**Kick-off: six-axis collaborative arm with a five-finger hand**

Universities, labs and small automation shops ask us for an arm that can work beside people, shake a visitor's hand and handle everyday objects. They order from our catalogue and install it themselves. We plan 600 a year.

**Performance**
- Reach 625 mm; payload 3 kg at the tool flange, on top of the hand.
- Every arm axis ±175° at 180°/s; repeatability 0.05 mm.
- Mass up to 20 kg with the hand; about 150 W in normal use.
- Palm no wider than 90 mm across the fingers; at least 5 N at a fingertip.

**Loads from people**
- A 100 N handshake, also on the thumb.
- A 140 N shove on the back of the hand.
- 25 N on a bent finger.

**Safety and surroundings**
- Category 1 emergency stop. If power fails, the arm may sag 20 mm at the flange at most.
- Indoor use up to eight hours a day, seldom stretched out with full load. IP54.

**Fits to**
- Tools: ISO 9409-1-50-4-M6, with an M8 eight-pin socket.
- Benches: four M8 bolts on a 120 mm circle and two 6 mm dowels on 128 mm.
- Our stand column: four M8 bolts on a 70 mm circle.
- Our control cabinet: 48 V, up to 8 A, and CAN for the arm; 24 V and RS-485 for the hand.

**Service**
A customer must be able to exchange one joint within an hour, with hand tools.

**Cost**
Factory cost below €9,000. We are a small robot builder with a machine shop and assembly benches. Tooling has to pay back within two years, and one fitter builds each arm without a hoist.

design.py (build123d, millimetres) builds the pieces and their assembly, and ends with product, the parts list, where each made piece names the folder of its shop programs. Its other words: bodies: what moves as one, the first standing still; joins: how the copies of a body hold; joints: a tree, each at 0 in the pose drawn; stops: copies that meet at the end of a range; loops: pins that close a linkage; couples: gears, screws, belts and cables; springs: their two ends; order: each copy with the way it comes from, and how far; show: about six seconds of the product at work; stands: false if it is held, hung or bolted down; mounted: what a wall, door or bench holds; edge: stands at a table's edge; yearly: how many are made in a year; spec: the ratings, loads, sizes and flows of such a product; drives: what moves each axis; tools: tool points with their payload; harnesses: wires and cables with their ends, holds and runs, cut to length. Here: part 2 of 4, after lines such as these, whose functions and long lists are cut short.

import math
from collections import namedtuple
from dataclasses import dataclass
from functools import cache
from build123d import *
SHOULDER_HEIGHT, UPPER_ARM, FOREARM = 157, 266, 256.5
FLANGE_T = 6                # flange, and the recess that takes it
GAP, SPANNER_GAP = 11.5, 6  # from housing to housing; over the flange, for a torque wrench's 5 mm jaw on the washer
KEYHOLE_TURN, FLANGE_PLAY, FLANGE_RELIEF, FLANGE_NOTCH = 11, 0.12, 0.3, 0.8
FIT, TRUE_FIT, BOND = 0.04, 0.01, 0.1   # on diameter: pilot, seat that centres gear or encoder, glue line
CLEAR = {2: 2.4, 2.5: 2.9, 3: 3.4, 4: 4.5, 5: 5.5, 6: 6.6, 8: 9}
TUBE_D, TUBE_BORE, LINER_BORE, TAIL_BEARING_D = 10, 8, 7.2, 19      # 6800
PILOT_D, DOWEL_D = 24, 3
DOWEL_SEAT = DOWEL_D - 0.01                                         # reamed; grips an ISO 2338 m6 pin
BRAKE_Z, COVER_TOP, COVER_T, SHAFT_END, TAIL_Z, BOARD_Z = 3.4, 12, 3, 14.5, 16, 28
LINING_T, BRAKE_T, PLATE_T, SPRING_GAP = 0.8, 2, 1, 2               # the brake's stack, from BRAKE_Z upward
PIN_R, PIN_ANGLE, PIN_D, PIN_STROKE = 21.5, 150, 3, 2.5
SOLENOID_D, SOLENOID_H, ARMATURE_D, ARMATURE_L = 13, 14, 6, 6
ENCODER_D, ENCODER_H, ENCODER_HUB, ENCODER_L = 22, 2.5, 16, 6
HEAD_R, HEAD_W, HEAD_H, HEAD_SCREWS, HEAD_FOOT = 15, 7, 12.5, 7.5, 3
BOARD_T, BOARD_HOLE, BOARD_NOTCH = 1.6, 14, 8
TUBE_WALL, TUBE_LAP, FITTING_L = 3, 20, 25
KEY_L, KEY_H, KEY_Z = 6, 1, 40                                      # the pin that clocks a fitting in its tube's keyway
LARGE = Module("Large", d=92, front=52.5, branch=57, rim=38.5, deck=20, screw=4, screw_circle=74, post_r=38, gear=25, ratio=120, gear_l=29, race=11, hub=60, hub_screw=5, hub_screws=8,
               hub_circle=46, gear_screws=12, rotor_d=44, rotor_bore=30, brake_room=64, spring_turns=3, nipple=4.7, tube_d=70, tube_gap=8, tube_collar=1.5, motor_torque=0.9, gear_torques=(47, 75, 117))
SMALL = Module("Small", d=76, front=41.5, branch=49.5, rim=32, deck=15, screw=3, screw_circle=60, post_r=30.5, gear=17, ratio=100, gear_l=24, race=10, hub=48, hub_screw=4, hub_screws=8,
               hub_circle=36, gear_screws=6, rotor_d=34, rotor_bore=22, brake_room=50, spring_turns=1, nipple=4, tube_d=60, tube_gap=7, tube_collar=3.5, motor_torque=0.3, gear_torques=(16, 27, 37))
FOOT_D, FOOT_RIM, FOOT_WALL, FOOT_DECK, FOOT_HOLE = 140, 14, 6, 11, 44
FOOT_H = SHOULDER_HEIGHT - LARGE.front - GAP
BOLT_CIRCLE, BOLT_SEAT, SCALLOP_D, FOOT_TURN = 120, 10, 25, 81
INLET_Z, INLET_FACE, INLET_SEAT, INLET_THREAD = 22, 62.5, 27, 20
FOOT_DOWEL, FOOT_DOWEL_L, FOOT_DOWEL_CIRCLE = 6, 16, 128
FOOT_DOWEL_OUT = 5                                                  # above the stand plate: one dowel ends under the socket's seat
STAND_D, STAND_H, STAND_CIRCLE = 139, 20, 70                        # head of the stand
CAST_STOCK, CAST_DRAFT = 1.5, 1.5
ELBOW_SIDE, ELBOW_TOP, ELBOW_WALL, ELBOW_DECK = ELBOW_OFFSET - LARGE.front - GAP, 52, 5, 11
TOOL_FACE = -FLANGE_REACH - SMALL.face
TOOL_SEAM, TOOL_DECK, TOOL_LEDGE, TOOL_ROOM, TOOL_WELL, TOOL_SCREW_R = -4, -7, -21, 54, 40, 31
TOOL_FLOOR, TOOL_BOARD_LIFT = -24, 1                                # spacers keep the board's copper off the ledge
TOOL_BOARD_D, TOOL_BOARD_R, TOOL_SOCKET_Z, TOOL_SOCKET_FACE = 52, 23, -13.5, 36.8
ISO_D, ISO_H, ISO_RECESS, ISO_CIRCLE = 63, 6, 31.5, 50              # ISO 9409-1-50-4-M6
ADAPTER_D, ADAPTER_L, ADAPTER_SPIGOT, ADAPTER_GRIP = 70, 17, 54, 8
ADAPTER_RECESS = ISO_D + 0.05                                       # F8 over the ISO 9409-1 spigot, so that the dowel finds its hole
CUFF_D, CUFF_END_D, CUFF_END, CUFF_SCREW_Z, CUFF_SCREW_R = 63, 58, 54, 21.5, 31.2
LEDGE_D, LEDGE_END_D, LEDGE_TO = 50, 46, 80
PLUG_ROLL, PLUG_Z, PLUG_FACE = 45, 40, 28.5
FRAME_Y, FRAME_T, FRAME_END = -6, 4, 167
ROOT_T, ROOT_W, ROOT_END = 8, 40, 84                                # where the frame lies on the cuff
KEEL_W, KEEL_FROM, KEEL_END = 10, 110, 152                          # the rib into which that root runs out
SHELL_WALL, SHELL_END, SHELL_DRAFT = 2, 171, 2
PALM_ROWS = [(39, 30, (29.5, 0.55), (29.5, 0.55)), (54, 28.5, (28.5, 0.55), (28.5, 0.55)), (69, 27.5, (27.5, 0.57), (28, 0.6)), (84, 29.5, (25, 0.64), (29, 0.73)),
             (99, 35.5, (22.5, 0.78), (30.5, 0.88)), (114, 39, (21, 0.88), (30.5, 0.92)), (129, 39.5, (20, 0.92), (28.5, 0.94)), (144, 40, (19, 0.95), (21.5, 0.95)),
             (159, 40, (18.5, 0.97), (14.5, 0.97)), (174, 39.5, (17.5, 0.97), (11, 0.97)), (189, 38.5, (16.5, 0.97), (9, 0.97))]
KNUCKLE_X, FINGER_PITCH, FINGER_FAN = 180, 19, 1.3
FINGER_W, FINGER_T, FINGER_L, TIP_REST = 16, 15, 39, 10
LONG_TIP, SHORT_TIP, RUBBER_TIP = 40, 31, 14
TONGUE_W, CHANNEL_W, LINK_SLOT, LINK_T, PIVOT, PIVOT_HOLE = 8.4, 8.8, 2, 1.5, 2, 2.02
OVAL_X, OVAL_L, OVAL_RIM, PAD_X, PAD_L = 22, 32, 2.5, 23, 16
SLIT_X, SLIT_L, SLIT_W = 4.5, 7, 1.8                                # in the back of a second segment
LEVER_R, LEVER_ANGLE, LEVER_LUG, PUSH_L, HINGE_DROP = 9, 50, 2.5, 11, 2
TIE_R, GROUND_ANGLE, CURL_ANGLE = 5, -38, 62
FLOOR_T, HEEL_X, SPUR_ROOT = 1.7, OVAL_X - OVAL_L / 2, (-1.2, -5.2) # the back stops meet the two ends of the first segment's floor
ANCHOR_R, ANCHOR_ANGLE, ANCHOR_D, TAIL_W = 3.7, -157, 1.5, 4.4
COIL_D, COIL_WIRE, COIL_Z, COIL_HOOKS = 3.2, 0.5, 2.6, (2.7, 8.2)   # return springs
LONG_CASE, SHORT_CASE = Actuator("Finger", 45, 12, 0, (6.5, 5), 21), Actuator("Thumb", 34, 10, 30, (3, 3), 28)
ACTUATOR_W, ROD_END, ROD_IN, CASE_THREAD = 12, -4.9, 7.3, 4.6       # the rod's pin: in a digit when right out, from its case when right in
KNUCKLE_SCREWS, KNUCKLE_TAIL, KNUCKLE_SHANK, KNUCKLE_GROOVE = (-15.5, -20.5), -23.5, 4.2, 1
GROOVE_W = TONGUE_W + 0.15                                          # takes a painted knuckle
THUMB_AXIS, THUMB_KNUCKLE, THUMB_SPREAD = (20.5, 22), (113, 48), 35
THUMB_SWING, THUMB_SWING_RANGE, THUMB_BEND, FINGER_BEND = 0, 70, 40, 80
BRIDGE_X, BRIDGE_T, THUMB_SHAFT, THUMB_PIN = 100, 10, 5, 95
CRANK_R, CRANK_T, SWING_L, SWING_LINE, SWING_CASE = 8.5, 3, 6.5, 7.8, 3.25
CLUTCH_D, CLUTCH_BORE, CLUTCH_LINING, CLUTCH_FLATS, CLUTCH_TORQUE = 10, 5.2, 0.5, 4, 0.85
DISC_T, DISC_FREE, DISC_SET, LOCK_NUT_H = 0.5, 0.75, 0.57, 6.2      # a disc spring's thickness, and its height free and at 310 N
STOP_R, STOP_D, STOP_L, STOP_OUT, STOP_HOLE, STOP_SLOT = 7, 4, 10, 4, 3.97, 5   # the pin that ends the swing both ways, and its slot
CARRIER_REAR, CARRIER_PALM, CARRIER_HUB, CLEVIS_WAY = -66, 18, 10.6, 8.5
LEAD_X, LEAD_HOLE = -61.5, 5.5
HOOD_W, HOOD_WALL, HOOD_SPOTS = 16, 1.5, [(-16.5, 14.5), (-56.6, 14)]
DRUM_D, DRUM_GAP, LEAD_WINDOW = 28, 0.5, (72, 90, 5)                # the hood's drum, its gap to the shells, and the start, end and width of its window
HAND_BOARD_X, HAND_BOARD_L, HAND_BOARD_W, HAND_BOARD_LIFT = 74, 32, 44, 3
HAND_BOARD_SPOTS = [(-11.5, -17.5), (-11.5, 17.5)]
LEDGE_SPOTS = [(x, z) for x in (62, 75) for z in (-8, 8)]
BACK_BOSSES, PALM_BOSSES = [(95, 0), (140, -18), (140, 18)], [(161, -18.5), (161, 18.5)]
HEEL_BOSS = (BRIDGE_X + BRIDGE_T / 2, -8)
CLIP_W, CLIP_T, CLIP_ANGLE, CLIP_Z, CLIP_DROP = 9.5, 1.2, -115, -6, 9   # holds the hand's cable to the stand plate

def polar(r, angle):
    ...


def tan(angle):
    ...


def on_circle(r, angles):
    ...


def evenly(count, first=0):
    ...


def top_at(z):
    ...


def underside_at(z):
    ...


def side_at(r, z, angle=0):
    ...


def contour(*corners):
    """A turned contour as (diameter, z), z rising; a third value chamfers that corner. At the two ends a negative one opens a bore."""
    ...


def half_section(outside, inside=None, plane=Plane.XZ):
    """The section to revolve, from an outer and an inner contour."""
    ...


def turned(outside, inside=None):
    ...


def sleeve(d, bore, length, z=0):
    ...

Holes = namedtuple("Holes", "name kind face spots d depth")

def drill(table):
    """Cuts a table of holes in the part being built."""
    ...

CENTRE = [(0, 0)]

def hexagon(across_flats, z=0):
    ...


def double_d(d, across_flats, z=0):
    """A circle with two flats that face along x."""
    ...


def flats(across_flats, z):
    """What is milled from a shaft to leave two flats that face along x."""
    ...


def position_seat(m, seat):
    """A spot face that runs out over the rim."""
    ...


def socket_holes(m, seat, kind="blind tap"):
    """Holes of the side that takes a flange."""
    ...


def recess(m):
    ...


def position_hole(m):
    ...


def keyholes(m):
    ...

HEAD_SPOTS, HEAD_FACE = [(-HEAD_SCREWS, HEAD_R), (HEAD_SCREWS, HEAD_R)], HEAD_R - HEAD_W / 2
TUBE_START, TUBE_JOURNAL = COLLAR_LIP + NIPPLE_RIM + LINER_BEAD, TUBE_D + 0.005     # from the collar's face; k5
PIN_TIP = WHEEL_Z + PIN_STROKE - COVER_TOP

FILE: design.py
def make_brake_solenoid():
    """z = 0 lies on the brake cover. Its nose guides the pin down to the teeth and takes their blow; the armature has the pin's stroke between its two ends."""
    end = 1 + PIN_STROKE + ARMATURE_L
    return turned(contour((4.6, PIN_TIP + 0.3), (4.6, -COVER_T), (6, -COVER_T), (6, 0), (SOLENOID_D, 0), (SOLENOID_D, SOLENOID_H, 0.5)),
                  [(PIN_D + 0.06, PIN_TIP + 0.3), (PIN_D + 0.06, 1), (ARMATURE_D + 0.1, 1), (ARMATURE_D + 0.1, end), (0, end), (0, SOLENOID_H)])


def make_brake_pin():
    """Drawn back, as when the joint is powered."""
    return turned(contour((PIN_D, PIN_TIP, 0.3), (PIN_D, 1 + PIN_STROKE), (ARMATURE_D, 1 + PIN_STROKE), (ARMATURE_D, 1 + PIN_STROKE + ARMATURE_L)))


ENCODER_SCREW = side_at(ENCODER_HUB / 2, ENCODER_L - 1.6, 180)


def make_output_encoder_ring():
    """z = 0 seats on the tail bearing's inner ring; a set screw in its hub holds it to the tube."""
    with BuildPart() as ring:
        revolve(half_section(contour((TUBE_D + 2.5, 0), (TUBE_D + 2.5, 0.5), (ENCODER_D, 0.5), (ENCODER_D, 0.5 + ENCODER_H), (ENCODER_HUB, 0.5 + ENCODER_H), (ENCODER_HUB, ENCODER_L, 0.2)),
                             contour((TUBE_JOURNAL + TRUE_FIT, 0, -0.3), (TUBE_JOURNAL + TRUE_FIT, ENCODER_L))), Axis.Z)
        drill([Holes("set screw", "tap", ENCODER_SCREW, CENTRE, 2, ENCODER_HUB / 2)])
    return ring.part


def make_read_head():
    with BuildPart() as head:
        with BuildSketch():
            with Locations((0, HEAD_R)):
                RectangleRounded(2 * HEAD_SCREWS + 5, HEAD_W, 1)
        extrude(amount=HEAD_FOOT)
        with BuildSketch():
            with Locations((0, HEAD_R)):
                Rectangle(10, HEAD_W)
        extrude(amount=HEAD_H)
        drill([Holes("screws", "drill", top_at(HEAD_FOOT), HEAD_SPOTS, CLEAR[2], HEAD_FOOT)])
    return head.part


def make_standoff(thread, across_flats, length):
    with BuildPart() as standoff:
        extrude(hexagon(across_flats), length)
        revolve(half_section(contour((thread, -2 * thread, 0.3), (thread, 0))), Axis.Z)
        drill([Holes("thread", "tap", top_at(length), CENTRE, thread, 3 * thread)])
    return standoff.part


# ================================================================ foot, arm tubes, elbow
BOLT_ANGLES = evenly(4, 45)
FOOT_SEAT, FOOT_DOWEL_SPOTS = top_at(FOOT_H - FLANGE_T), on_circle(FOOT_DOWEL_CIRCLE / 2, (0, 180))


def scallops(grow, floor):
    """The four bolt pockets of the foot, or with grow the walls behind them."""
    with BuildPart() as pockets:
        for angle in BOLT_ANGLES:
            for z in (floor, FOOT_H):
                with BuildSketch(top_at(z)):
                    with Locations(polar(BOLT_CIRCLE / 2 + 14.8, angle)):
                        SlotCenterToCenter(20, SCALLOP_D + 2 * grow + 2 * (z - BOLT_SEAT) * tan(CAST_DRAFT), rotation=angle)
            loft(ruled=True)
    return pockets.part


def foot_room():
    ceiling = FOOT_H - FLANGE_T - FOOT_DECK
    with BuildPart() as room:
        revolve(half_section([(FOOT_D - 2 * FOOT_WALL - 2, -CAST_STOCK), (FOOT_D - 2 * FOOT_WALL - 4, FOOT_RIM), (LARGE.d - 4, ceiling)]), Axis.Z)
        fillet(room.edges().sort_by(Axis.Z)[-1], 4)
        add(scallops(FOOT_WALL - 1, -CAST_STOCK - 1), mode=Mode.SUBTRACT)
        with BuildSketch(Plane.XZ):                                 # lands for the socket and the dowels
            Polygon((INLET_FACE - 3, -CAST_STOCK), (FOOT_D, -CAST_STOCK), (FOOT_D, ceiling), (INLET_FACE - 16, ceiling), align=None)
            mirror(about=Plane.YZ)
        extrude(amount=FOOT_D / 2, both=True, mode=Mode.SUBTRACT)
    return room.part


def foot_casting():
    seat = FOOT_H - FLANGE_T + CAST_STOCK
    with BuildPart() as casting:
        revolve(half_section([(FOOT_D, -CAST_STOCK), (FOOT_D - 2, FOOT_RIM), (LARGE.branch_d + 0.4, FOOT_H - FLANGE_T), (LARGE.branch_d - 0.2, FOOT_H + CAST_STOCK)]), Axis.Z)
        fillet(casting.edges().filter_by(GeomType.CIRCLE).sort_by(Axis.Z)[1], 40)
        add(scallops(0, BOLT_SEAT + 1), mode=Mode.SUBTRACT)
        add(foot_room(), mode=Mode.SUBTRACT)
        revolve(half_section([(FOOT_HOLE + 2, seat - 2 * FOOT_DECK), (FOOT_HOLE, seat), (LARGE.bore - 3, seat), (LARGE.bore - 2, FOOT_H + CAST_STOCK)]), Axis.Z, mode=Mode.SUBTRACT)
    return casting.part


FOOT_HOLES = [Holes("bolt seats", "seat", top_at(BOLT_SEAT + 1), on_circle(BOLT_CIRCLE / 2, BOLT_ANGLES), 15, 1),
              Holes("bolts", "drill", underside_at(0), on_circle(BOLT_CIRCLE / 2, BOLT_ANGLES), CLEAR[8], BOLT_SEAT + 1),
              Holes("dowels", "blind ream", underside_at(0), FOOT_DOWEL_SPOTS, FOOT_DOWEL + 0.02, FOOT_DOWEL_OUT + 0.5),
              Holes("socket seat", "seat", side_at(FOOT_D / 2, INLET_Z), CENTRE, INLET_SEAT, FOOT_D / 2 - INLET_FACE),
              Holes("socket", "tap", side_at(INLET_FACE, INLET_Z), CENTRE, INLET_THREAD, 10),
              *socket_holes(LARGE, FOOT_SEAT)]


def make_foot():
    with BuildPart() as foot:
        add(foot_casting())
        split(bisect_by=Plane.XY)
        split(bisect_by=top_at(FOOT_H), keep=Keep.BOTTOM)
        add(FOOT_SEAT * turned(recess(LARGE)), mode=Mode.SUBTRACT)
        add(position_seat(LARGE, FOOT_SEAT), mode=Mode.SUBTRACT)
        drill(FOOT_HOLES)
    return foot.part


STAND_PLATE = contour((STAND_D, -STAND_H, 1), (STAND_D, 0, 1))
STAND_SPOTS, CLIP_FACE = on_circle(STAND_CIRCLE / 2, evenly(4)), side_at(STAND_D / 2, CLIP_Z, CLIP_ANGLE)
STAND_HOLES = [Holes("foot bolts", "tap", Plane.XY, on_circle(BOLT_CIRCLE / 2, BOLT_ANGLES), 8, STAND_H),
               Holes("dowels", "blind ream", Plane.XY, FOOT_DOWEL_SPOTS, FOOT_DOWEL, FOOT_DOWEL_L - FOOT_DOWEL_OUT),
               Holes("column bolt heads", "seat", Plane.XY, STAND_SPOTS, 15, 9),
               Holes("column bolts", "drill", top_at(-9), STAND_SPOTS, CLEAR[8], STAND_H - 9),
               Holes("clip screw", "blind tap", CLIP_FACE, CENTRE, 4, 10)]


def make_stand_plate():
    with BuildPart() as plate:
        revolve(half_section(STAND_PLATE), Axis.Z)
        drill(STAND_HOLES)
    return plate.part


def tube_socket(m):
    return m.tube_d - 2 * TUBE_WALL + 1


def fitting_neck(m):
    """Diameter and far end of the groove in which the spanner works."""
    return m.hub + 2, FLANGE_T + SPANNER_GAP


def tube_fitting_contours(m):
    """The outside is given without the spanner groove."""
    collar, spigot, lip = FLANGE_T + m.tube_gap, tube_socket(m) - BOND, fitting_neck(m)[1]
    return (contour((m.bore - FLANGE_PLAY, 0, 0.5), (m.bore - FLANGE_PLAY, lip), (m.mouth, lip), (m.mouth, collar), (m.branch_d, collar), (m.branch_d, collar + m.tube_collar),
                    (m.tube_d, FITTING_L), (spigot, FITTING_L), (spigot, FITTING_L + TUBE_LAP, 0.8)),
            contour((m.hub - 6, 0, -0.8), (m.hub - 6, FITTING_L - 6), (spigot - 6, FITTING_L), (spigot - 6, FITTING_L + TUBE_LAP, -0.8)))


def tube_fitting_holes(m):
    return [position_hole(m), Holes("key pin", "ream", side_at(tube_socket(m) / 2, KEY_Z), CENTRE, DOWEL_SEAT, 4)]


def make_tube_fitting(m):
    neck, lip = fitting_neck(m)
    with BuildPart() as fitting:
        revolve(half_section(*tube_fitting_contours(m)), Axis.Z)
        add(sleeve(m.d, neck, lip - FLANGE_T, FLANGE_T), mode=Mode.SUBTRACT)
        extrude(keyholes(m), FLANGE_T, mode=Mode.SUBTRACT)
        drill(tube_fitting_holes(m))
    return fitting.part


def arm_tube_contours(m):
    span = UPPER_ARM - 2 * LARGE.seat if m is LARGE else FOREARM - SMALL.seat - (ELBOW_TOP - FLANGE_T)
    length, socket, bore, deep = span - 2 * FITTING_L, tube_socket(m), m.tube_d - 2 * TUBE_WALL, TUBE_LAP + 1
    return ([(m.tube_d, 0), (m.tube_d, length)],
            contour((socket, 0, -0.5), (socket, deep), (bore, deep), (bore, length - deep), (socket, length - deep), (socket, length, -0.5)))


def keyway(m):
    """Width, and distance of its floor from the axis."""
    return DOWEL_D + 0.02, tube_socket(m) / 2 + KEY_H + 0.1


def make_arm_tube(m):
    """One keyway, broached right through, keeps the two fittings and so the axes at both ends parallel"""
    width, floor = keyway(m)
    with BuildPart() as tube:
        revolve(half_section(*arm_tube_contours(m)), Axis.Z)
        with BuildSketch():
            Rectangle(floor, width, align=(Align.MIN, Align.CENTER))
        extrude(amount=UPPER_ARM, mode=Mode.SUBTRACT)
    return tube.part


# The elbow bend: -y toward the elbow joint, +z toward the forearm
ELBOW_SIDE_SEAT = Plane((0, FLANGE_T - ELBOW_SIDE, 0), (0, 0, -1), (0, -1, 0))
ELBOW_TOP_SEAT = Plane((0, 0, ELBOW_TOP - FLANGE_T), (0, 1, 0), (0, 0, 1))
ELBOW_SEATS = (LARGE, ELBOW_SIDE_SEAT), (SMALL, ELBOW_TOP_SEAT)


def elbow_body(inset, side, top):
    r = LARGE.branch_d / 2 - inset
    with BuildPart() as body:
        with BuildSketch(Plane.XY.rotated((0, 90, 0))):
            with BuildLine():
                dome = CenterArc((0, 0), r, 0, 90)
                Polyline(dome @ 1, (0, -side - 20), (r, -side - 20), dome @ 0)
            make_face()
        revolve(axis=Axis.Y)
        revolve(half_section([(2 * r - 1, 2), (SMALL.branch_d - 2 * inset, ELBOW_TOP - 2), (SMALL.branch_d - 2 * inset, ELBOW_TOP + 5)], plane=Plane.YZ), Axis.Z)
        split(bisect_by=Plane.XZ.offset(side), keep=Keep.BOTTOM)
        split(bisect_by=top_at(top), keep=Keep.BOTTOM)
    return body.part


def elbow_core(prints=1):
    """The hollow as cast, running out past both faces"""
    with BuildPart() as core:
        add(elbow_body(ELBOW_WALL, ELBOW_SIDE - FLANGE_T - ELBOW_DECK, ELBOW_TOP - FLANGE_T - ELBOW_DECK))
        for m, seat in ELBOW_SEATS:
            add(seat * turned([(m.hub, -ELBOW_DECK - 4), (m.hub, CAST_STOCK), (m.bore - 3, CAST_STOCK), (m.bore - 3, FLANGE_T + CAST_STOCK + prints)]))
    return core.part


ELBOW_HOLES = socket_holes(LARGE, ELBOW_SIDE_SEAT) + socket_holes(SMALL, ELBOW_TOP_SEAT)


def make_elbow_bend():
    with BuildPart() as elbow:
        add(elbow_body(0, ELBOW_SIDE, ELBOW_TOP))
        add(elbow_core(), mode=Mode.SUBTRACT)
        for m, seat in ELBOW_SEATS:
            add(seat * turned(recess(m)), mode=Mode.SUBTRACT)
            add(position_seat(m, seat), mode=Mode.SUBTRACT)
        drill(ELBOW_HOLES)
    return elbow.part


# ================================================================ tool end, in the last coupling's coordinates
TOOL_SPOTS = on_circle(TOOL_SCREW_R, evenly(12, 15))
TOOL_BOARD_SPOTS = on_circle(TOOL_BOARD_R, (0, 90, 270))
ISO_SPOTS = on_circle(ISO_CIRCLE / 2, evenly(4, 45))
TOOL_RING = (contour((SMALL.bore - FIT, TOOL_DECK, 0.4), (SMALL.bore - FIT, TOOL_SEAM + 0.1), (SMALL.branch_d, TOOL_SEAM + 0.1, 0.3), (SMALL.branch_d, FLANGE_T, 0.3)),
             contour((SMALL.hub, TOOL_DECK, -0.5), (SMALL.hub, 0, 0.5), (SMALL.bore, 0), (SMALL.bore, FLANGE_T, -0.4)))
TOOL_RING_HOLES = [Holes("body screws", "drill", Plane.XY, TOOL_SPOTS, CLEAR[2.5], -TOOL_DECK),
                   Holes("body screw heads", "sink", Plane.XY, TOOL_SPOTS, 5.8, 0),
                   *socket_holes(SMALL, Plane.XY, "tap")]
TOOL_BODY = (contour((ISO_D - FIT, TOOL_FACE, 0.5), (ISO_D - FIT, TOOL_FACE + ISO_H), (SMALL.branch_d, TOOL_FACE + ISO_H, 1.2), (SMALL.branch_d, TOOL_SEAM, 0.3)),
             contour((ISO_RECESS, TOOL_FACE, -0.5), (ISO_RECESS, TOOL_FACE + ISO_H), (0, TOOL_FACE + ISO_H), (0, TOOL_FLOOR), (TOOL_WELL, TOOL_FLOOR), (TOOL_WELL, TOOL_LEDGE),
                     (TOOL_ROOM, TOOL_LEDGE), (TOOL_ROOM, TOOL_DECK, 0.3), (SMALL.bore, TOOL_DECK), (SMALL.bore, TOOL_SEAM, -0.3)))
TOOL_BODY_HOLES = [Holes("body screws", "blind tap", top_at(TOOL_DECK), TOOL_SPOTS, 2.5, 6),
                   Holes("board screws", "blind tap", top_at(TOOL_LEDGE), TOOL_BOARD_SPOTS, 2, 4.2),
                   Holes("tool screws", "blind tap", underside_at(TOOL_FACE), ISO_SPOTS, 6, 10),
                   Holes("tool dowel", "blind ream", underside_at(TOOL_FACE), [(ISO_CIRCLE / 2, 0)], 6, 7),
                   Holes("socket seat", "seat", side_at(SMALL.branch_d / 2, TOOL_SOCKET_Z, 180), CENTRE, 13, SMALL.branch_d / 2 - TOOL_SOCKET_FACE),
                   Holes("socket", "tap", side_at(TOOL_SOCKET_FACE, TOOL_SOCKET_Z, 180), CENTRE, 10, 11)]


def make_tool_ring():
    with BuildPart() as ring:
        revolve(half_section(*TOOL_RING), Axis.Z)
        add(position_seat(SMALL, Plane.XY), mode=Mode.SUBTRACT)
        drill(TOOL_RING_HOLES)
    return ring.part


def make_tool_body():
    with BuildPart() as body:
        revolve(half_section(*TOOL_BODY), Axis.Z)
        drill(TOOL_BODY_HOLES)
    return body.part


def make_tool_board():
    with BuildPart() as board:
        with BuildSketch():
            Circle(TOOL_BOARD_D / 2)
            with Locations(*TOOL_BOARD_SPOTS):
                Circle(2.2 / 2, mode=Mode.SUBTRACT)
        extrude(amount=BOARD_T)
    return board.part


# ================================================================ adapter and cuff: z from the flange along the fingers, +x toward the plug
ADAPTER = (contour((ADAPTER_D, 0.5 - ISO_H, 0.5), (ADAPTER_D, ADAPTER_L, 2), (ADAPTER_SPIGOT - FIT, ADAPTER_L), (ADAPTER_SPIGOT - FIT, ADAPTER_L + 8, 0.5)),
           contour((ADAPTER_RECESS, 0.5 - ISO_H, -0.5), (ADAPTER_RECESS, 0), (ISO_RECESS, 0, 0.5), (ISO_RECESS, ADAPTER_L + 8, -0.5)))
ADAPTER_HOLES = [Holes("flange screw heads", "seat", top_at(ADAPTER_L + 8), ISO_SPOTS, 11, ADAPTER_L + 8 - ADAPTER_GRIP),
                 Holes("flange screws", "drill", top_at(ADAPTER_GRIP), ISO_SPOTS, CLEAR[6], ADAPTER_GRIP),
                 Holes("dowel", "blind ream", underside_at(0), [(-ISO_CIRCLE / 2, 0)], 6, 6),
                 *[Holes("cuff screw", "blind tap", side_at(ADAPTER_SPIGOT / 2, CUFF_SCREW_Z, a), CENTRE, 3, 7) for a in evenly(4)]]
CUFF = (contour((CUFF_D, ADAPTER_L, 0.3), (CUFF_D, ADAPTER_L + 9), (CUFF_END_D, CUFF_END), (LEDGE_D, CUFF_END), (LEDGE_D, LEDGE_TO - 12), (LEDGE_END_D, LEDGE_TO)),
        contour((ADAPTER_SPIGOT, ADAPTER_L, -0.4), (ADAPTER_SPIGOT, ADAPTER_L + 9), (48, ADAPTER_L + 12), (48, CUFF_END - 4), (18, CUFF_END - 4, 1), (18, LEDGE_TO)))
PALM_ANGLE = 180 - PLUG_ROLL
LEDGE = side_at(FRAME_Y - ROOT_T, 0, PALM_ANGLE)
CUFF_HOLES = [Holes("frame screws", "tap", LEDGE, LEDGE_SPOTS, 4, 10.5),
              Holes("socket seat", "seat", side_at(CUFF_D / 2, PLUG_Z), CENTRE, 15, CUFF_D / 2 - PLUG_FACE),
              Holes("socket", "tap", side_at(PLUG_FACE, PLUG_Z), CENTRE, 10, 6),
              *[Holes("cuff screw", "drill", side_at(CUFF_D / 2, CUFF_SCREW_Z, a), CENTRE, CLEAR[3], 5) for a in evenly(4)],
              *[Holes("cuff screw head", "sink", side_at(CUFF_SCREW_R, CUFF_SCREW_Z, a), CENTRE, 6.72, 0) for a in evenly(4)]]


def make_adapter():
    with BuildPart() as adapter:
        revolve(half_section(*ADAPTER), Axis.Z)
        drill(ADAPTER_HOLES)
    return adapter.part


def make_cuff():
    with BuildPart() as cuff:
        revolve(half_section(*CUFF), Axis.Z)
        with BuildSketch(LEDGE):                                    # the flat that carries the palm frame
            with Locations((LEDGE_TO, 0)):
                Rectangle(2 * (LEDGE_TO - CUFF_END), CUFF_D)
        extrude(amount=LEDGE_D, mode=Mode.SUBTRACT)
        drill(CUFF_HOLES)
    return cuff.part


# ================================================================ palm, in the hand's coordinates
def palm_side(y):
    """A face that looks toward the palm; its sketch has x along the hand and y toward the little finger."""
    return Plane((0, y, 0), (1, 0, 0), (0, 1, 0))


def back_side(y):
    """A face that looks toward the back; its sketch has x along the hand and y toward the thumb."""
    return Plane((0, y, 0), (1, 0, 0), (0, -1, 0))


# A digit's seat: origin on the frame's palm side, HINGE_DROP over the first hinge pin; x along the digit, +y the way it bends
FINGERS = {name: Pos(KNUCKLE_X, FRAME_Y, k * FINGER_PITCH) * Rot(0, -k * FINGER_FAN, 0) for name, k in (("index", 1.5), ("middle", 0.5), ("ring", -0.5), ("little", -1.5))}


def case_front(case):
    return ROD_END - case.stroke - ROD_IN


def case_screws(case, front=None):
    """Along a case whose front lies as in a digit, or at front."""
    front = case_front(case) if front is None else front
    return front - case.holes[0], front - case.length + case.holes[1]


def knuckle_groove(face):
    """Takes a knuckle's shank, and with it a sideways push on the digit"""
    with BuildSketch(face) as groove:
        with Locations((KNUCKLE_TAIL + 7, 0)):
            RectangleRounded(20, GROOVE_W, 3)
    return groove.sketch


def under_fingers(distances):
    spots = [(finger * Pos(x, 0, 0)).position for finger in FINGERS.values() for x in distances]
    return [(p.X, p.Z) for p in spots]


# The frame lies flat: z = 0 is its palm side, y points toward the thumb
BRIDGE_SPOTS = [(BRIDGE_X + BRIDGE_T / 2, z) for z in (-18, 18)]
GROOVE_FACES = [Plane(Location(back_side(FRAME_Y)).inverse() * finger * Location(back_side(-FRAME_T))) for finger in FINGERS.values()]
BACK_SEATS = [(spot, FRAME_T if spot[1] else ROOT_T) for spot in BACK_BOSSES]       # the middle boss stands on the keel
FRAME_HOLES = [Holes("cuff screw heads", "seat", underside_at(0), LEDGE_SPOTS, 8, ROOT_T - FRAME_T),
               Holes("shell screw head", "seat", underside_at(0), BACK_BOSSES[:1], 5, ROOT_T - FRAME_T),
               Holes("cuff screws", "drill", top_at(ROOT_T), LEDGE_SPOTS, CLEAR[4], ROOT_T),
               Holes("shell screw", "drill", top_at(ROOT_T), BACK_BOSSES[:1], CLEAR[2], ROOT_T),
               Holes("actuator screws", "drill", top_at(FRAME_T), under_fingers(case_screws(LONG_CASE)) + BACK_BOSSES[1:], CLEAR[2], FRAME_T),
               Holes("bridge screws", "drill", top_at(FRAME_T), BRIDGE_SPOTS, CLEAR[3], FRAME_T),
               Holes("knuckle and shell screws", "tap", underside_at(0), under_fingers(KNUCKLE_SCREWS) + PALM_BOSSES, 2, FRAME_T),
               Holes("board screws", "blind tap", underside_at(0), [(HAND_BOARD_X + x, y) for x, y in HAND_BOARD_SPOTS], 2, 4.5)]


def palm_frame_outline():
    with BuildSketch() as outline:
        Polygon((CUFF_END + 0.3, 0), (FRAME_END, 0), (FRAME_END, 35.5), (112, 31), (ROOT_END, ROOT_W / 2 + 0.5), (CUFF_END + 0.3, ROOT_W / 2 + 0.5), align=None)
        mirror(about=Plane.XZ)
        fillet([v for v in outline.vertices() if abs(v.Y) > 1], 3)
    return outline.sketch


def keel_outline():
    """The thick root and the rib on the frame's back: 140 N on the fingertips stresses them to 110 MPa."""
    half = [(CUFF_END + 0.8, ROOT_W / 2, 2.5), (ROOT_END, ROOT_W / 2, 5), (KEEL_FROM, KEEL_W / 2, 30), (KEEL_END, KEEL_W / 2, 3)]
    return rounded_outline(*[(x, -y, r) for x, y, r in half], *half[::-1])


def make_palm_frame():
    with BuildPart() as frame:
        extrude(palm_frame_outline(), FRAME_T)
        extrude(keel_outline(), ROOT_T)
        for face in GROOVE_FACES:
            extrude(knuckle_groove(face), -KNUCKLE_GROOVE, mode=Mode.SUBTRACT)
        drill(FRAME_HOLES)
    return frame.part


def arch(x, half, base, top, full):
    """Half a section across the hand, from y = base to y = top; full 0.55 is an ellipse, 1 nearly square."""
    lean = full * abs(top - base) * tan(SHELL_DRAFT)
    with BuildSketch(Plane.YZ.offset(x)) as section:
        with BuildLine():
            for side in (1, -1):
                Bezier((base, side * half), (base + full * (top - base), side * (half - lean)), (top, side * full * half), (top, 0))
            Line((base, half), (base, -half))
        make_face()
    return section.sketch


@cache
def palm_body(side, inset):
    """The back (-1) or palm (1) half of the hand, or with inset the room inside it."""
    with BuildPart() as body:
        rows = [(x, half, *(palm if side > 0 else back)) for x, half, back, palm in PALM_ROWS]
        loft([arch(x, half - inset, -side * (1 + inset / 2), side * (high - inset), full) for x, half, high, full in rows])
        split(bisect_by=Plane.YZ.offset(CUFF_END - inset))
        split(bisect_by=Plane((SHELL_END - inset, 0, 0), z_dir=(1, side * tan(SHELL_DRAFT), 0)), keep=Keep.BOTTOM)
    return body.part


def finger_windows(side):
    deep = 4 if side > 0 else FRAME_T - KNUCKLE_GROOVE + KNUCKLE_SHANK + 0.4 - FRAME_Y
    with BuildPart() as windows:
        with BuildSketch(Plane.YZ.offset(FRAME_END)):
            with Locations(*[(side * (deep / 2 - 0.5), finger.position.Z) for finger in FINGERS.values()]):
                Trapezoid(TONGUE_W + 3, deep + 1, 87, rotation=-90 * side)
        extrude(amount=6, dir=(1, 0, 0))
    return windows.part


def boss(side, spot, y, d, inset):
    """A drafted boss that rises from y to the shell."""
    with BuildPart() as post:
        foot, sunk = Plane((spot[0], y, spot[1]), z_dir=(0, side, 0)), -side * y
        add(foot * turned([(d, 0), (d + 80 * tan(1), 40)]))
        if inset:
            add(palm_body(side, inset), mode=Mode.INTERSECT)
            if sunk > 0:                                            # it starts beyond the shell's rim
                add(foot * turned([(d, 0), (d + 2 * sunk * tan(1), sunk)]))
    return post.part


NOTCH_END = Plane((BRIDGE_X + DRUM_GAP, 0, 0), z_dir=(-1, -tan(1), 0))

def drum_room():
    with BuildSketch(Plane.YZ) as room:
        with Locations(THUMB_AXIS):
            Circle(DRUM_D / 2 + DRUM_GAP)
    return room.sketch


def thumb_fence():
    """A wall on the back shell's rim that closes the palm's notch up to the thumb's drum"""
    with BuildPart() as fence:
        for y, draft in ((0, 0), (17, 0.3)):
            with BuildSketch(back_side(y)):
                with BuildLine():
                    outer = Spline(*[(x, half - 0.1 - draft) for x, half, *_ in PALM_ROWS])
                    inner = Spline(*[(x, half + 0.1 + draft - SHELL_WALL) for x, half, *_ in PALM_ROWS])
                    Line(outer @ 0, inner @ 0)
                    Line(outer @ 1, inner @ 1)
                make_face()
        loft(ruled=True)
        split(bisect_by=Plane((CUFF_END + 0.3, 0, 0), z_dir=(1, -tan(SHELL_DRAFT), 0)))
        split(bisect_by=NOTCH_END.offset(0.2))
        extrude(drum_room(), SHELL_END, mode=Mode.SUBTRACT)
    return fence.part


def make_back_shell():
    with BuildPart() as shell:
        add(palm_body(-1, 0))
        add(palm_body(-1, SHELL_WALL), mode=Mode.SUBTRACT)
        split(bisect_by=back_side(0))
        add(finger_windows(-1), mode=Mode.SUBTRACT)
        add(thumb_fence())
        for spot, thick in BACK_SEATS:
            add(boss(-1, spot, FRAME_Y - thick, 4.6, SHELL_WALL / 2))
            drill([Holes("tapping screw", "seat", palm_side(FRAME_Y - thick), [(spot[0], -spot[1])], 1.7, 6.5)])
    return shell.part


SWING_Y = THUMB_AXIS[0] - SWING_LINE
BRIDGE_TOP = SWING_Y + ACTUATOR_W / 2
PALM_WELLS = [(spot, FRAME_Y) for spot in PALM_BOSSES] + [(HEEL_BOSS, BRIDGE_TOP)]
WELL_D = 4.8


def thumb_opening():
    """A notch round the thumb's drum, open to the rim and to the cuff, so that the shell slides in under the thumb"""
    with BuildPart() as opening:
        with BuildSketch(Plane.YZ):
            with Locations(THUMB_AXIS):
                Rectangle(DRUM_D, DRUM_D, align=(Align.MAX, Align.MIN))
        extrude(amount=SHELL_END)
        extrude(drum_room(), SHELL_END)
        split(bisect_by=NOTCH_END)
    return opening.part


def make_palm_shell():
    """The heel swells over the thumb's drive"""
    with BuildPart() as shell:
        add(palm_body(1, 0))
        add(palm_body(1, SHELL_WALL), mode=Mode.SUBTRACT)
        split(bisect_by=palm_side(0))
        add(finger_windows(1), mode=Mode.SUBTRACT)
        add(thumb_opening(), mode=Mode.SUBTRACT)
        for (x, z), y in PALM_WELLS:
            add(boss(1, (x, z), y, WELL_D + 3, SHELL_WALL / 2))
            add(boss(1, (x, z), y + SHELL_WALL, WELL_D, 0), mode=Mode.SUBTRACT)
            drill([Holes("screw", "drill", back_side(y), [(x, z)], CLEAR[2], SHELL_WALL)])
    return shell.part


def make_hand_board():
    with BuildPart() as board:
        with BuildSketch():
            RectangleRounded(HAND_BOARD_L, HAND_BOARD_W, 2)
            with Locations(*HAND_BOARD_SPOTS):
                Circle(2.2 / 2, mode=Mode.SUBTRACT)
        extrude(amount=BOARD_T)
    return board.part


# ================================================================ digits: the rod pulls the first segment by a short link, and a crossed tie link curls the second
# Two springs from the lever pin draw the second segment open, and so keep both links pulled tight. The origin is the first hinge pin.
LEVER_PIN, GROUND_PIN, ROD_Y = polar(LEVER_R, LEVER_ANGLE), polar(TIE_R, GROUND_ANGLE), HINGE_DROP + ACTUATOR_W / 2
TIP_PLACE, TIP_PIN, TIP_ANCHOR = Pos(FINGER_L, 0, 0) * Rot(0, 0, TIP_REST), polar(TIE_R, CURL_ANGLE - TIP_REST), polar(ANCHOR_R, ANCHOR_ANGLE)
CURL_PIN, ANCHOR_PIN = (tuple((TIP_PLACE * Pos(*spot)).position)[:2] for spot in (TIP_PIN, TIP_ANCHOR))
ROD_PIN = (LEVER_PIN[0] - math.sqrt(PUSH_L ** 2 - (ROD_Y - LEVER_PIN[1]) ** 2), ROD_Y)
TIE_L, COIL_L = math.dist(GROUND_PIN, CURL_PIN), math.dist(LEVER_PIN, ANCHOR_PIN)
KNUCKLE_SEAT, KNUCKLE_SLOT_END = HINGE_DROP - FRAME_T + KNUCKLE_GROOVE, -2
KNUCKLE_BACK = KNUCKLE_SEAT - KNUCKLE_SHANK
KNUCKLE_HOLES = [Holes("hinge pin", "ream", top_at(TONGUE_W / 2), CENTRE, PIVOT_HOLE, TONGUE_W),
                 Holes("tie link pin", "ream", top_at(TONGUE_W / 2), [GROUND_PIN], PIVOT, TONGUE_W),
                 Holes("screws", "drill", back_side(KNUCKLE_BACK), [(x, 0) for x in KNUCKLE_SCREWS], CLEAR[2], KNUCKLE_SHANK)]


def rounded_outline(*corners):
    """A polygon of (x, y, corner radius)."""
    with BuildSketch() as outline:
        Polygon(*[corner[:2] for corner in corners], align=None)
        for x, y, r in corners:
            fillet(outline.vertices().sort_by_distance((x, y, 0))[0], r)
    return outline.sketch


def knuckle_outline():
    """Its heel is the first segment's back stop."""
    return rounded_outline((KNUCKLE_TAIL, KNUCKLE_BACK, 0.5), (-7.5, KNUCKLE_BACK, 7), (-4, -FINGER_T / 2, 3), (HEEL_X, -FINGER_T / 2, 0.3), (HEEL_X, -1.5, 3), (2, 2.5, 3), (-3.5, 2.5, 3),
                           (-10.5, KNUCKLE_SEAT, 7), (KNUCKLE_TAIL, KNUCKLE_SEAT, 0.5))


def make_knuckle():
    with BuildPart() as knuckle:
        extrude(knuckle_outline(), TONGUE_W / 2, both=True)
        with Locations((KNUCKLE_SLOT_END + 10, 0, 0)):
            Box(20, 20, LINK_SLOT, mode=Mode.SUBTRACT)
        drill(KNUCKLE_HOLES)
    return knuckle.part


def channel(x, width, floor):
    """The section of a slot that opens toward the palm side, with draft."""
    with BuildSketch(Plane.YZ.offset(x)) as section:
        Polygon((floor, -width / 2), (floor + 20, -width / 2 - 20 * tan(1)), (floor + 20, width / 2 + 20 * tan(1)), (floor, width / 2), align=None)
    return section.sketch


def segment_floor():
    """Its rear end stops on the knuckle's heel, and the second segment's spur on its front end."""
    spur = Plane(TIP_PLACE * Location(Plane((*SPUR_ROOT, 0), z_dir=(-1, -tan(SHELL_DRAFT), 0))))
    with BuildPart() as floor:
        with Locations((HEEL_X + FINGER_L / 2, -FINGER_T / 2, 0)):
            Box(FINGER_L, 2 * FLOOR_T, FINGER_W)
        split(bisect_by=spur)
    return floor.part


def segment_hollow():
    """A channel for the links and springs, open right through at both hinges."""
    with BuildPart() as hollow:
        extrude(channel(-FINGER_T, CHANNEL_W, -FINGER_T / 2 - 0.5), FINGER_L + 2 * FINGER_T)
        add(segment_floor(), mode=Mode.SUBTRACT)
    return hollow.part


def first_segment_outline():
    with BuildSketch() as outline:
        with Locations((FINGER_L / 2, 0)):
            SlotCenterToCenter(FINGER_L, FINGER_T)
        with Locations(LEVER_PIN):
            Circle(LEVER_LUG)
        fillet(outline.vertices().sort_by_distance((*LEVER_PIN, 0))[:2], 2)
    return outline.sketch


def first_segment_moulding():
    with BuildPart() as segment:
        with BuildSketch(Plane.YZ.offset(-FINGER_T)):               # crowned flanks
            with BuildLine():
                upper = ThreePointArc((-FINGER_T, FINGER_W / 2 - 2), (0, FINGER_W / 2), (FINGER_T, FINGER_W / 2 - 2))
                lower = ThreePointArc((-FINGER_T, 2 - FINGER_W / 2), (0, -FINGER_W / 2), (FINGER_T, 2 - FINGER_W / 2))
                Line(upper @ 0, lower @ 0)
                Line(upper @ 1, lower @ 1)
            make_face()
        extrude(amount=FINGER_L + 2 * FINGER_T, dir=(1, 0, 0))
        extrude(first_segment_outline(), FINGER_W, both=True, mode=Mode.INTERSECT)
        fillet([e for e in segment.edges() if abs(e.center().Z) > CHANNEL_W / 2], 1)
        with BuildSketch(back_side(-FINGER_T / 2)):                 # the oval on its back
            with Locations((OVAL_X, 0)):
                SlotOverall(OVAL_L - 2 * OVAL_RIM, FINGER_W - 2 * OVAL_RIM)
        extrude(amount=1.8)
        fillet(segment.faces().sort_by(Axis.Y)[0].edges(), 0.8)
        add(segment_hollow(), mode=Mode.SUBTRACT)
    return segment.part


FIRST_SEGMENT_HOLES = [Holes("pins", "ream", top_at(FINGER_W / 2), [(0, 0), LEVER_PIN, (FINGER_L, 0)], PIVOT, FINGER_W)]


def make_first_segment():
    with BuildPart() as segment:
        add(first_segment_moulding())
        drill(FIRST_SEGMENT_HOLES)
    return segment.part


def make_finger_bumper():
    with BuildPart() as bumper:
        with BuildSketch():
            SlotOverall(OVAL_L, FINGER_W)
        extrude(amount=1.4)
        fillet(bumper.faces().sort_by(Axis.Z)[-1].edges(), 0.9)
        with BuildSketch():
            SlotOverall(OVAL_L - 2 * OVAL_RIM, FINGER_W - 2 * OVAL_RIM)
        extrude(amount=1.4, mode=Mode.SUBTRACT)
    return bumper.part


def make_finger_pad():
    """Covers the middle of the channel on the palm side"""
    with BuildPart() as pad:
        with BuildSketch():
            RectangleRounded(PAD_L, FINGER_W - 2, 3)
        extrude(amount=1.6)
        fillet(pad.faces().sort_by(Axis.Z)[-1].edges(), 1)
        with BuildSketch():
            RectangleRounded(PAD_L - 2, CHANNEL_W + 0.4, 1)
        extrude(amount=-1.5)
    return pad.part


def oval(x, half_y, half_z, full):
    with BuildSketch(Plane.YZ.offset(x)) as section:
        with BuildLine():
            for y, z in ((half_y, half_z), (half_y, -half_z), (-half_y, -half_z), (-half_y, half_z)):
                Bezier((0, z), (full * y, 0.98 * z), (y, full * z), (y, 0))
        make_face()
    return section.sketch


TIP_POCKET, TIP_POCKET_W, TIP_FLOOR = 12, 8, -3.8


def second_segment_moulding(length):
    start, end = FINGER_T / 2 + 0.4, length - RUBBER_TIP
    with BuildPart() as segment:
        loft([oval(start - 1, FINGER_T / 2, FINGER_W / 2, 0.8), oval(end + 1, FINGER_T / 2 - 0.8, FINGER_W / 2 - 0.8, 0.66)])
        with BuildSketch():
            Polygon((start, 0), (start + 0.4, -9), (end - 0.3, -9), (end, 0), (end - 0.3, 9), (start + 2, 9), align=None)
        extrude(amount=FINGER_W, both=True, mode=Mode.INTERSECT)
        add(segment_tongue())
        extrude(channel(-FINGER_T, LINK_SLOT, -2.8), FINGER_T + start - 0.6, mode=Mode.SUBTRACT)
        with BuildSketch(palm_side(-FINGER_T / 2 - 0.5)):
            with Locations((SLIT_X, 0)):
                SlotOverall(SLIT_L, SLIT_W)
        extrude(amount=3.5, taper=SHELL_DRAFT, mode=Mode.SUBTRACT)
        for y, grow in ((TIP_FLOOR, 0), (TIP_FLOOR + 20, 40 * tan(1))):
            with BuildSketch(palm_side(y)):
                with Locations((TIP_POCKET + 20, 0)):
                    RectangleRounded(40 + grow, TIP_POCKET_W + grow, 1 + grow / 2)
        loft(ruled=True, mode=Mode.SUBTRACT)
    return segment.part


def drafted_blade(width):
    """A slab of this width at the mould's parting, thinner toward palm and back."""
    with BuildPart() as blade:
        with BuildSketch(Plane.YZ):
            Polygon(*[(y, side * (width / 2 - abs(y) * tan(1))) for side in (-1, 1) for y in (8 * side, 0, -8 * side)], align=None)
        extrude(amount=FINGER_T, both=True)
    return blade.part


def segment_tongue():
    """Its tail is thinner, to leave room for the springs' hooks; the spur on its back is the stop."""
    (x, y), back = SPUR_ROOT, 0.1 - FINGER_T / 2
    with BuildPart() as tongue:
        with BuildSketch():
            Polygon((-1.5, -8), (10, -8), (10, 8), (0.4, 8), (-1.9, 0), align=None)
        extrude(amount=TONGUE_W, both=True)
        add(drafted_blade(TONGUE_W), mode=Mode.INTERSECT)
        add(drafted_blade(TAIL_W))
        with BuildSketch():
            Circle(5.4)
            Polygon((x, y), (x + (y - back) * tan(SHELL_DRAFT), back), (10, back + 0.6), (10, 6), (3, 6), (0, 5.4), align=None)
        extrude(amount=TONGUE_W, both=True, mode=Mode.INTERSECT)
    return tongue.part


SECOND_SEGMENT_HOLES = [Holes("hinge pin", "ream", top_at(TONGUE_W / 2), CENTRE, PIVOT_HOLE, TONGUE_W),
                        Holes("tie link pin", "ream", top_at(TONGUE_W / 2), [TIP_PIN], PIVOT, TONGUE_W),
                        Holes("anchor pin", "drill", top_at(TAIL_W / 2), [TIP_ANCHOR], ANCHOR_D - 0.05, TAIL_W)]


def make_second_segment(length):
    with BuildPart() as segment:
        add(second_segment_moulding(length))
        drill(SECOND_SEGMENT_HOLES)
    return segment.part


def make_fingertip(length):
    """A rubber tip; its tang fills the segment's pocket and is the grip pad."""
    end = length - RUBBER_TIP
    with BuildPart() as tip:
        with BuildSketch() as section:
            Polygon((end, 0), (length, 0), (length, 5.2), (end, 6.3), align=None)
            fillet(section.vertices().sort_by_distance((length, 5.2, 0))[0], 5)
        revolve(axis=Axis.X)
        with BuildSketch(palm_side(TIP_FLOOR)):
            with Locations(((TIP_POCKET + end + 3) / 2, 0)):
                RectangleRounded(end + 3 - TIP_POCKET, TIP_POCKET_W, 1.6)
        extrude(amount=FINGER_T / 2 - TIP_FLOOR)
        fillet(tip.faces().sort_by(Axis.Y)[-1].edges(), 1)
    return tip.part


def link_outline(length):
    with BuildSketch() as outline:
        with Locations((0, 0), (length, 0)):
            Circle(2.3)
        with Locations((length / 2, 0)):
            Rectangle(length, 3)
    return outline.sketch


def link_holes(length):
    return [Holes("pins", "ream", top_at(LINK_T), [(0, 0), (length, 0)], PIVOT_HOLE, LINK_T)]


def make_link(length):
    with BuildPart() as link:
        extrude(link_outline(length), LINK_T)
        drill(link_holes(length))
    return link.part


# ---------------------------------------------------------------- thumb: a carrier swings it about an axis along the hand
# It shares the fingers' two segments
THUMB_DIGIT = Location(Plane((*THUMB_KNUCKLE, 0), (*polar(1, THUMB_SPREAD), 0), (0, 0, -1)))
CARRIER_FACE = BRIDGE_X - 0.1


def on_carrier(x, r):
    """A place along and beside the swing axis, in the thumb's own coordinates."""
    return tuple((THUMB_DIGIT.inverse() * Pos(x, r, 0)).position)[:2]


def beside_axis(x, y):
    """A place in the thumb's own coordinates, along and beside the swing axis."""
    return tuple((THUMB_DIGIT * Pos(x, y)).position)[:2]


CARRIER_FRONT, CARRIER_TAIL = FRAME_END - KNUCKLE_X, ACTUATOR_W + FRAME_T
HUB_FACE, CARRIER_SCREWS = Plane(THUMB_DIGIT.inverse() * Location(Plane.YZ.offset(CARRIER_FACE))), [(x, 0) for x in case_screws(SHORT_CASE)]
CARRIER_HOLES = [Holes("shaft", "reamed seat", HUB_FACE, CENTRE, THUMB_SHAFT, 8.5),
                 Holes("stop pin", "reamed seat", HUB_FACE, [(-STOP_R, 0)], STOP_HOLE, STOP_L - STOP_OUT),
                 Holes("cross pin", "drill", top_at(ACTUATOR_W / 2), [on_carrier(THUMB_PIN, 0)], PIVOT, ACTUATOR_W),
                 Holes("hood screws", "tap", top_at(ACTUATOR_W / 2), HOOD_SPOTS, 2, ACTUATOR_W),
                 Holes("clevis", "drill", Plane.YZ.offset(CARRIER_FRONT), [(ACTUATOR_W / 2, 0)], CLEVIS_WAY, 9),
                 Holes("actuator screw head", "seat", palm_side(CARRIER_PALM), CARRIER_SCREWS[:1], 4.4, CARRIER_PALM - CARRIER_TAIL),
                 Holes("actuator screws", "drill", palm_side(CARRIER_TAIL), CARRIER_SCREWS, CLEAR[2], FRAME_T),
                 Holes("leads", "drill", palm_side(CARRIER_TAIL), [(LEAD_X, 0)], LEAD_HOLE, FRAME_T),
                 Holes("knuckle screws", "tap", back_side(-FRAME_T), [(x, 0) for x in KNUCKLE_SCREWS], 2, FRAME_T + 2)]


def thumb_carrier_outline():
    """A spine on the actuator's palm side, with the hub behind it and a head that reaches round to the knuckle."""
    web, lip = case_front(SHORT_CASE) + 2.4, KNUCKLE_TAIL - 0.5
    corner = THUMB_KNUCKLE[1] + (CARRIER_FACE - THUMB_KNUCKLE[0]) * tan(THUMB_SPREAD) - CARRIER_PALM * math.hypot(1, tan(THUMB_SPREAD))
    return rounded_outline((lip, -FRAME_T, 0.5), (CARRIER_FRONT, -FRAME_T, 0.5), (CARRIER_FRONT, CARRIER_PALM, 1), (*on_carrier(CARRIER_FACE, corner), 2.2),
                           (*on_carrier(CARRIER_FACE, -CARRIER_HUB), 0.5), (*on_carrier(CARRIER_FACE - 7.5, -CARRIER_HUB), 2), (CARRIER_SCREWS[1][0] + 4.8, CARRIER_TAIL, 2.2),
                           (CARRIER_REAR, CARRIER_TAIL, 1), (CARRIER_REAR, ACTUATOR_W, 1), (web, ACTUATOR_W, 2.2), (web, -0.1, 2.2), (lip, -0.1, 0.5))


def make_thumb_carrier():
    with BuildPart() as carrier:
        extrude(thumb_carrier_outline(), ACTUATOR_W / 2, both=True)
        extrude(knuckle_groove(back_side(-FRAME_T)), -KNUCKLE_GROOVE, mode=Mode.SUBTRACT)
        drill(CARRIER_HOLES)
    return carrier.part


# The hood's x is the swing axis, and its two halves meet at z = 0. Its drum turns in the palm's notch, and so keeps it shut all through the swing
HOOD_FRONT = Plane((*beside_axis(-FINGER_T / 2 - 3, 0), 0), z_dir=(*polar(-1, THUMB_SPREAD), -tan(1)))
HOOD_SCREWS = [beside_axis(*spot) for spot in HOOD_SPOTS]


def hood_body(inset):
    """Half of the hood's outer body, or with inset the room inside it."""
    rear, end, back, palm = CUFF_END + DRUM_GAP + inset, BRIDGE_X - DRUM_GAP - inset, -ACTUATOR_W - 0.7 - HOOD_WALL + inset, CARRIER_PALM + 0.5 + HOOD_WALL - inset
    crest, heel = beside_axis(KNUCKLE_TAIL, back), rear + 1.5
    with BuildPart() as body:
        extrude(rounded_outline((heel, 0, 3), (*beside_axis(-55, palm), 3), (*beside_axis(0, palm), 3), (*beside_axis(0, back + 5), 3), (*crest, 20),
                                (heel, crest[1] - (crest[0] - heel) * tan(THUMB_SPREAD), 6 - inset)), HOOD_W / 2 - inset, taper=1)
        fillet(body.faces().sort_by(Axis.Z)[-1].edges(), 2.5 - inset)
        add(Plane.YZ.rotated((-90, 0, 0)) * turned([(DRUM_D - 2 * inset, rear - 1), (DRUM_D - 2 * inset, end + 1)]) & drum_ends(rear, end))
    return body.part


def drum_ends(start, end):
    with BuildPart() as slab:
        with BuildSketch():
            with Locations(((start + end) / 2, 0)):
                Rectangle(end - start, 2 * DRUM_D)
        extrude(amount=DRUM_D, taper=1)
    return slab.part


def hood_windows():
    """For the carrier's hub, and for the leads on the side that stays in the palm."""
    (start, end, width), face, low = LEAD_WINDOW, CARRIER_FACE + 0.4, -CARRIER_HUB - 0.4
    with BuildPart() as windows:
        with BuildSketch():
            Polygon((face - 3, low), (face, low), (face, low + DRUM_D), (face - 10, low + DRUM_D), align=None)
        extrude(amount=ACTUATOR_W / 2 + 0.2, taper=1)
        with BuildSketch():
            with Locations(((start + end) / 2, -DRUM_D / 2)):
                Rectangle(end - start, 4 * HOOD_WALL)
        extrude(amount=width / 2, taper=5)
    return windows.part


def hood_posts(d, z):
    """Drafted posts that rise from z over the hood's screws."""
    return [Pos(*spot, z) * turned([(d, 0), (d + DRUM_D * tan(1), DRUM_D / 2)]) for spot in HOOD_SCREWS]


def make_thumb_hood(side):
    with BuildPart() as hood:
        add(hood_body(0))
        add(hood_body(HOOD_WALL) - hood_posts(WELL_D + 2.4, ACTUATOR_W / 2), mode=Mode.SUBTRACT)
        split(bisect_by=HOOD_FRONT)
        add([hood_windows(), *hood_posts(WELL_D, HOOD_W / 2 - 0.3)], mode=Mode.SUBTRACT)
        drill([Holes("screws", "drill", top_at(HOOD_W / 2), HOOD_SCREWS, CLEAR[2], 3)])
        if side < 0:
            mirror(about=Plane.XY, mode=Mode.REPLACE)
    return hood.part


# The bridge stands across the palm: its x and y are the hand's y and z
SWING_SPOTS = [(SWING_Y, z) for z in case_screws(SHORT_CASE, SWING_CASE)]
BRIDGE_HOLES = [Holes("shaft", "ream", top_at(BRIDGE_T), [THUMB_AXIS], THUMB_SHAFT, BRIDGE_T),
                Holes("actuator screws", "drill", top_at(BRIDGE_T), SWING_SPOTS, CLEAR[2], BRIDGE_T),
                Holes("feet", "blind tap", side_at(-FRAME_Y, BRIDGE_T / 2, 180), [(0, z) for x, z in BRIDGE_SPOTS], 3, 7),
                Holes("shell screw", "blind tap", side_at(BRIDGE_TOP, BRIDGE_T / 2), [(0, -HEEL_BOSS[1])], 2, 5)]


# The stop pin meets the ends of its slot just as the swing's range ends
STOP_PLAY = math.degrees((STOP_SLOT - STOP_D) / 2 / STOP_R)
STOP_ARC = 180 + STOP_PLAY, 180 + THUMB_SWING_RANGE - STOP_PLAY


def thumb_bridge_outline():
    under, end, (y, z) = BRIDGE_TOP - 10, SWING_SPOTS[1][1] - 2.8, THUMB_AXIS
    return rounded_outline((FRAME_Y, -21, 0.5), (FRAME_Y + 11, -21, 3), (under + 1, end, 2), (BRIDGE_TOP, end, 5), (BRIDGE_TOP, z - 16, 3), (y + 4.5, z - 9, 4), (y + 4.5, z + 4.5, 4.5),
                           (under, z + 4.5, 3), (under - 4, 21, 3), (FRAME_Y, 21, 0.5), (FRAME_Y, 15, 0.5), (under, 15, 3), (under, -15, 3), (FRAME_Y, -15, 0.5))


def make_thumb_bridge():
    with BuildPart() as bridge:
        extrude(thumb_bridge_outline(), BRIDGE_T)
        with BuildSketch():
            with BuildLine(mode=Mode.PRIVATE) as arc:
                CenterArc(THUMB_AXIS, STOP_R, STOP_ARC[0], STOP_ARC[1] - STOP_ARC[0])
            SlotArc(arc.edge(), STOP_SLOT)
        extrude(amount=STOP_OUT + 0.5, mode=Mode.SUBTRACT)
        drill(BRIDGE_HOLES)
    return bridge.part


# The shaft's z is the hand's x. The crank lies between two linings, on the shaft's collar and under a keyed plate; two disc springs press them, and the lock nut is set
# until it slips at CLUTCH_TORQUE, 135 N on the rod. A harder push swings the thumb to its stop; running the rod to both ends sets the crank right again
SWING_X = BRIDGE_X + BRIDGE_T + ACTUATOR_W / 2
CRANK_X, CRANK_ANGLE = SWING_X - LINK_T / 2 - 0.1 - CRANK_T, 180 - THUMB_SWING_RANGE / 2
CLUTCH_PLATE_X = CRANK_X + CRANK_T + CLUTCH_LINING
LOCK_NUT_X = CLUTCH_PLATE_X + PLATE_T + 2 * DISC_SET
THUMB_SHAFT_END, THUMB_FLATS_X = LOCK_NUT_X + LOCK_NUT_H + 1, CLUTCH_PLATE_X - 0.4
THUMB_SHAFT_CONTOUR = contour((THUMB_SHAFT - FIT, CARRIER_FACE - 8, 0.4), (THUMB_SHAFT - FIT, BRIDGE_X + BRIDGE_T + 0.1), (CLUTCH_D, BRIDGE_X + BRIDGE_T + 0.1), (CLUTCH_D, CRANK_X - CLUTCH_LINING),
                              (THUMB_SHAFT - FIT, CRANK_X - CLUTCH_LINING), (THUMB_SHAFT - FIT, THUMB_SHAFT_END, 0.5))
CRANK_HOLES = [Holes("shaft", "ream", top_at(CRANK_T), CENTRE, THUMB_SHAFT, CRANK_T), Holes("crank pin", "ream", top_at(CRANK_T), [(CRANK_R, 0)], PIVOT, CRANK_T)]
THUMB_SHAFT_HOLES = [Holes("cross pin", "drill", side_at(THUMB_SHAFT / 2, THUMB_PIN, 90), CENTRE, PIVOT, THUMB_SHAFT)]


def make_thumb_shaft():
    with BuildPart() as shaft:
        revolve(half_section(THUMB_SHAFT_CONTOUR), Axis.Z)
        extrude(flats(CLUTCH_FLATS, THUMB_FLATS_X), THUMB_SHAFT_END - THUMB_FLATS_X, mode=Mode.SUBTRACT)
        drill(THUMB_SHAFT_HOLES)
    return shaft.part


def thumb_crank_outline():
    with BuildSketch() as outline:
        Circle(CLUTCH_D / 2)
        with Locations((CRANK_R / 2, 0)):
            SlotCenterToCenter(CRANK_R, 5)
    return outline.sketch


def make_thumb_crank():
    """A short link joins it to the actuator, and leans 8 degrees at most to the rod."""
    with BuildPart() as crank:
        extrude(thumb_crank_outline(), CRANK_T)
        drill(CRANK_HOLES)
    return crank.part


def clutch_plate_outline():
    with BuildSketch() as outline:
        Circle(CLUTCH_D / 2)
        add(double_d(CLUTCH_BORE, CLUTCH_FLATS + 0.15), mode=Mode.SUBTRACT)
    return outline.sketch


def make_clutch_plate():
    with BuildPart() as plate:
        extrude(clutch_plate_outline(), PLATE_T)
    return plate.part


# ================================================================ other bought parts
def make_actuator(size):
    """Its front face lies at x = 0, its rod along +x. A folded one has its gearmotor on the side away from its mounting holes."""
    with BuildPart() as case:
        with BuildSketch(Plane.YZ):
            RectangleRounded(ACTUATOR_W, ACTUATOR_W, 1.5)
        extrude(amount=-size.length)
        if size.motor:
            with BuildSketch(Plane.YZ.offset(-size.length)):
                with Locations((ACTUATOR_W / 2, 0)):
                    RectangleRounded(2 * ACTUATOR_W, ACTUATOR_W, 1.5)
            extrude(amount=size.motor)
        add(Plane.YZ * turned([(4.06, -size.stroke - 11), (4.06, -8), (2.56, -8), (2.56, 0)]), mode=Mode.SUBTRACT)
        drill([Holes("mounting", "tap", back_side(-ACTUATOR_W / 2), [(x, 0) for x in case_screws(size, 0)], 2, CASE_THREAD)])
    return case.part


def make_actuator_rod(size):
    """The origin is the pin of its clevis."""
    inside = -ROD_IN - size.stroke
    with BuildPart() as rod:
        with BuildSketch():
            with Locations((-2.3, 0)):
                RectangleRounded(9.4, 4.8, 1.5)
        extrude(amount=3, both=True)
        Box(11.6, 6, LINK_SLOT, mode=Mode.SUBTRACT)
        add(Plane.YZ * turned([(4, inside - 11), (4, inside - 8), (2.5, inside - 8), (2.5, -6.2)]))
        Cylinder(PIVOT / 2, 6, mode=Mode.SUBTRACT)
    return rod.part


def make_return_spring():
    """As fitted, along x from the lever pin to the anchor pin."""
    start, end = COIL_HOOKS[0], COIL_L - COIL_HOOKS[1]
    with BuildPart() as spring:
        add(Plane.YZ * sleeve(COIL_D, COIL_D - 2 * COIL_WIRE, end - start, start))
        with BuildSketch():
            for pin, d, coil in ((0, PIVOT, start + COIL_WIRE), (COIL_L, ANCHOR_D, end - COIL_WIRE)):
                with Locations(((pin + coil) / 2, 0)):
                    Rectangle(abs(coil - pin), COIL_WIRE)
                with Locations((coil, 0)):
                    Rectangle(COIL_WIRE, COIL_D - COIL_WIRE)
                with Locations((pin, 0)):
                    Circle(d / 2 + COIL_WIRE)
                    Circle(d / 2, mode=Mode.SUBTRACT)
        extrude(amount=COIL_WIRE / 2, both=True)
    return spring.part


def make_socket(thread, deep, d, high):
    """A round panel socket; z = 0 is the face that it is screwed against."""
    return turned(contour((thread, -deep, 0.4), (thread, 0), (d, 0), (d, 2.5, 0.5), (0.8 * thread, 2.5), (0.8 * thread, high, 0.3)))
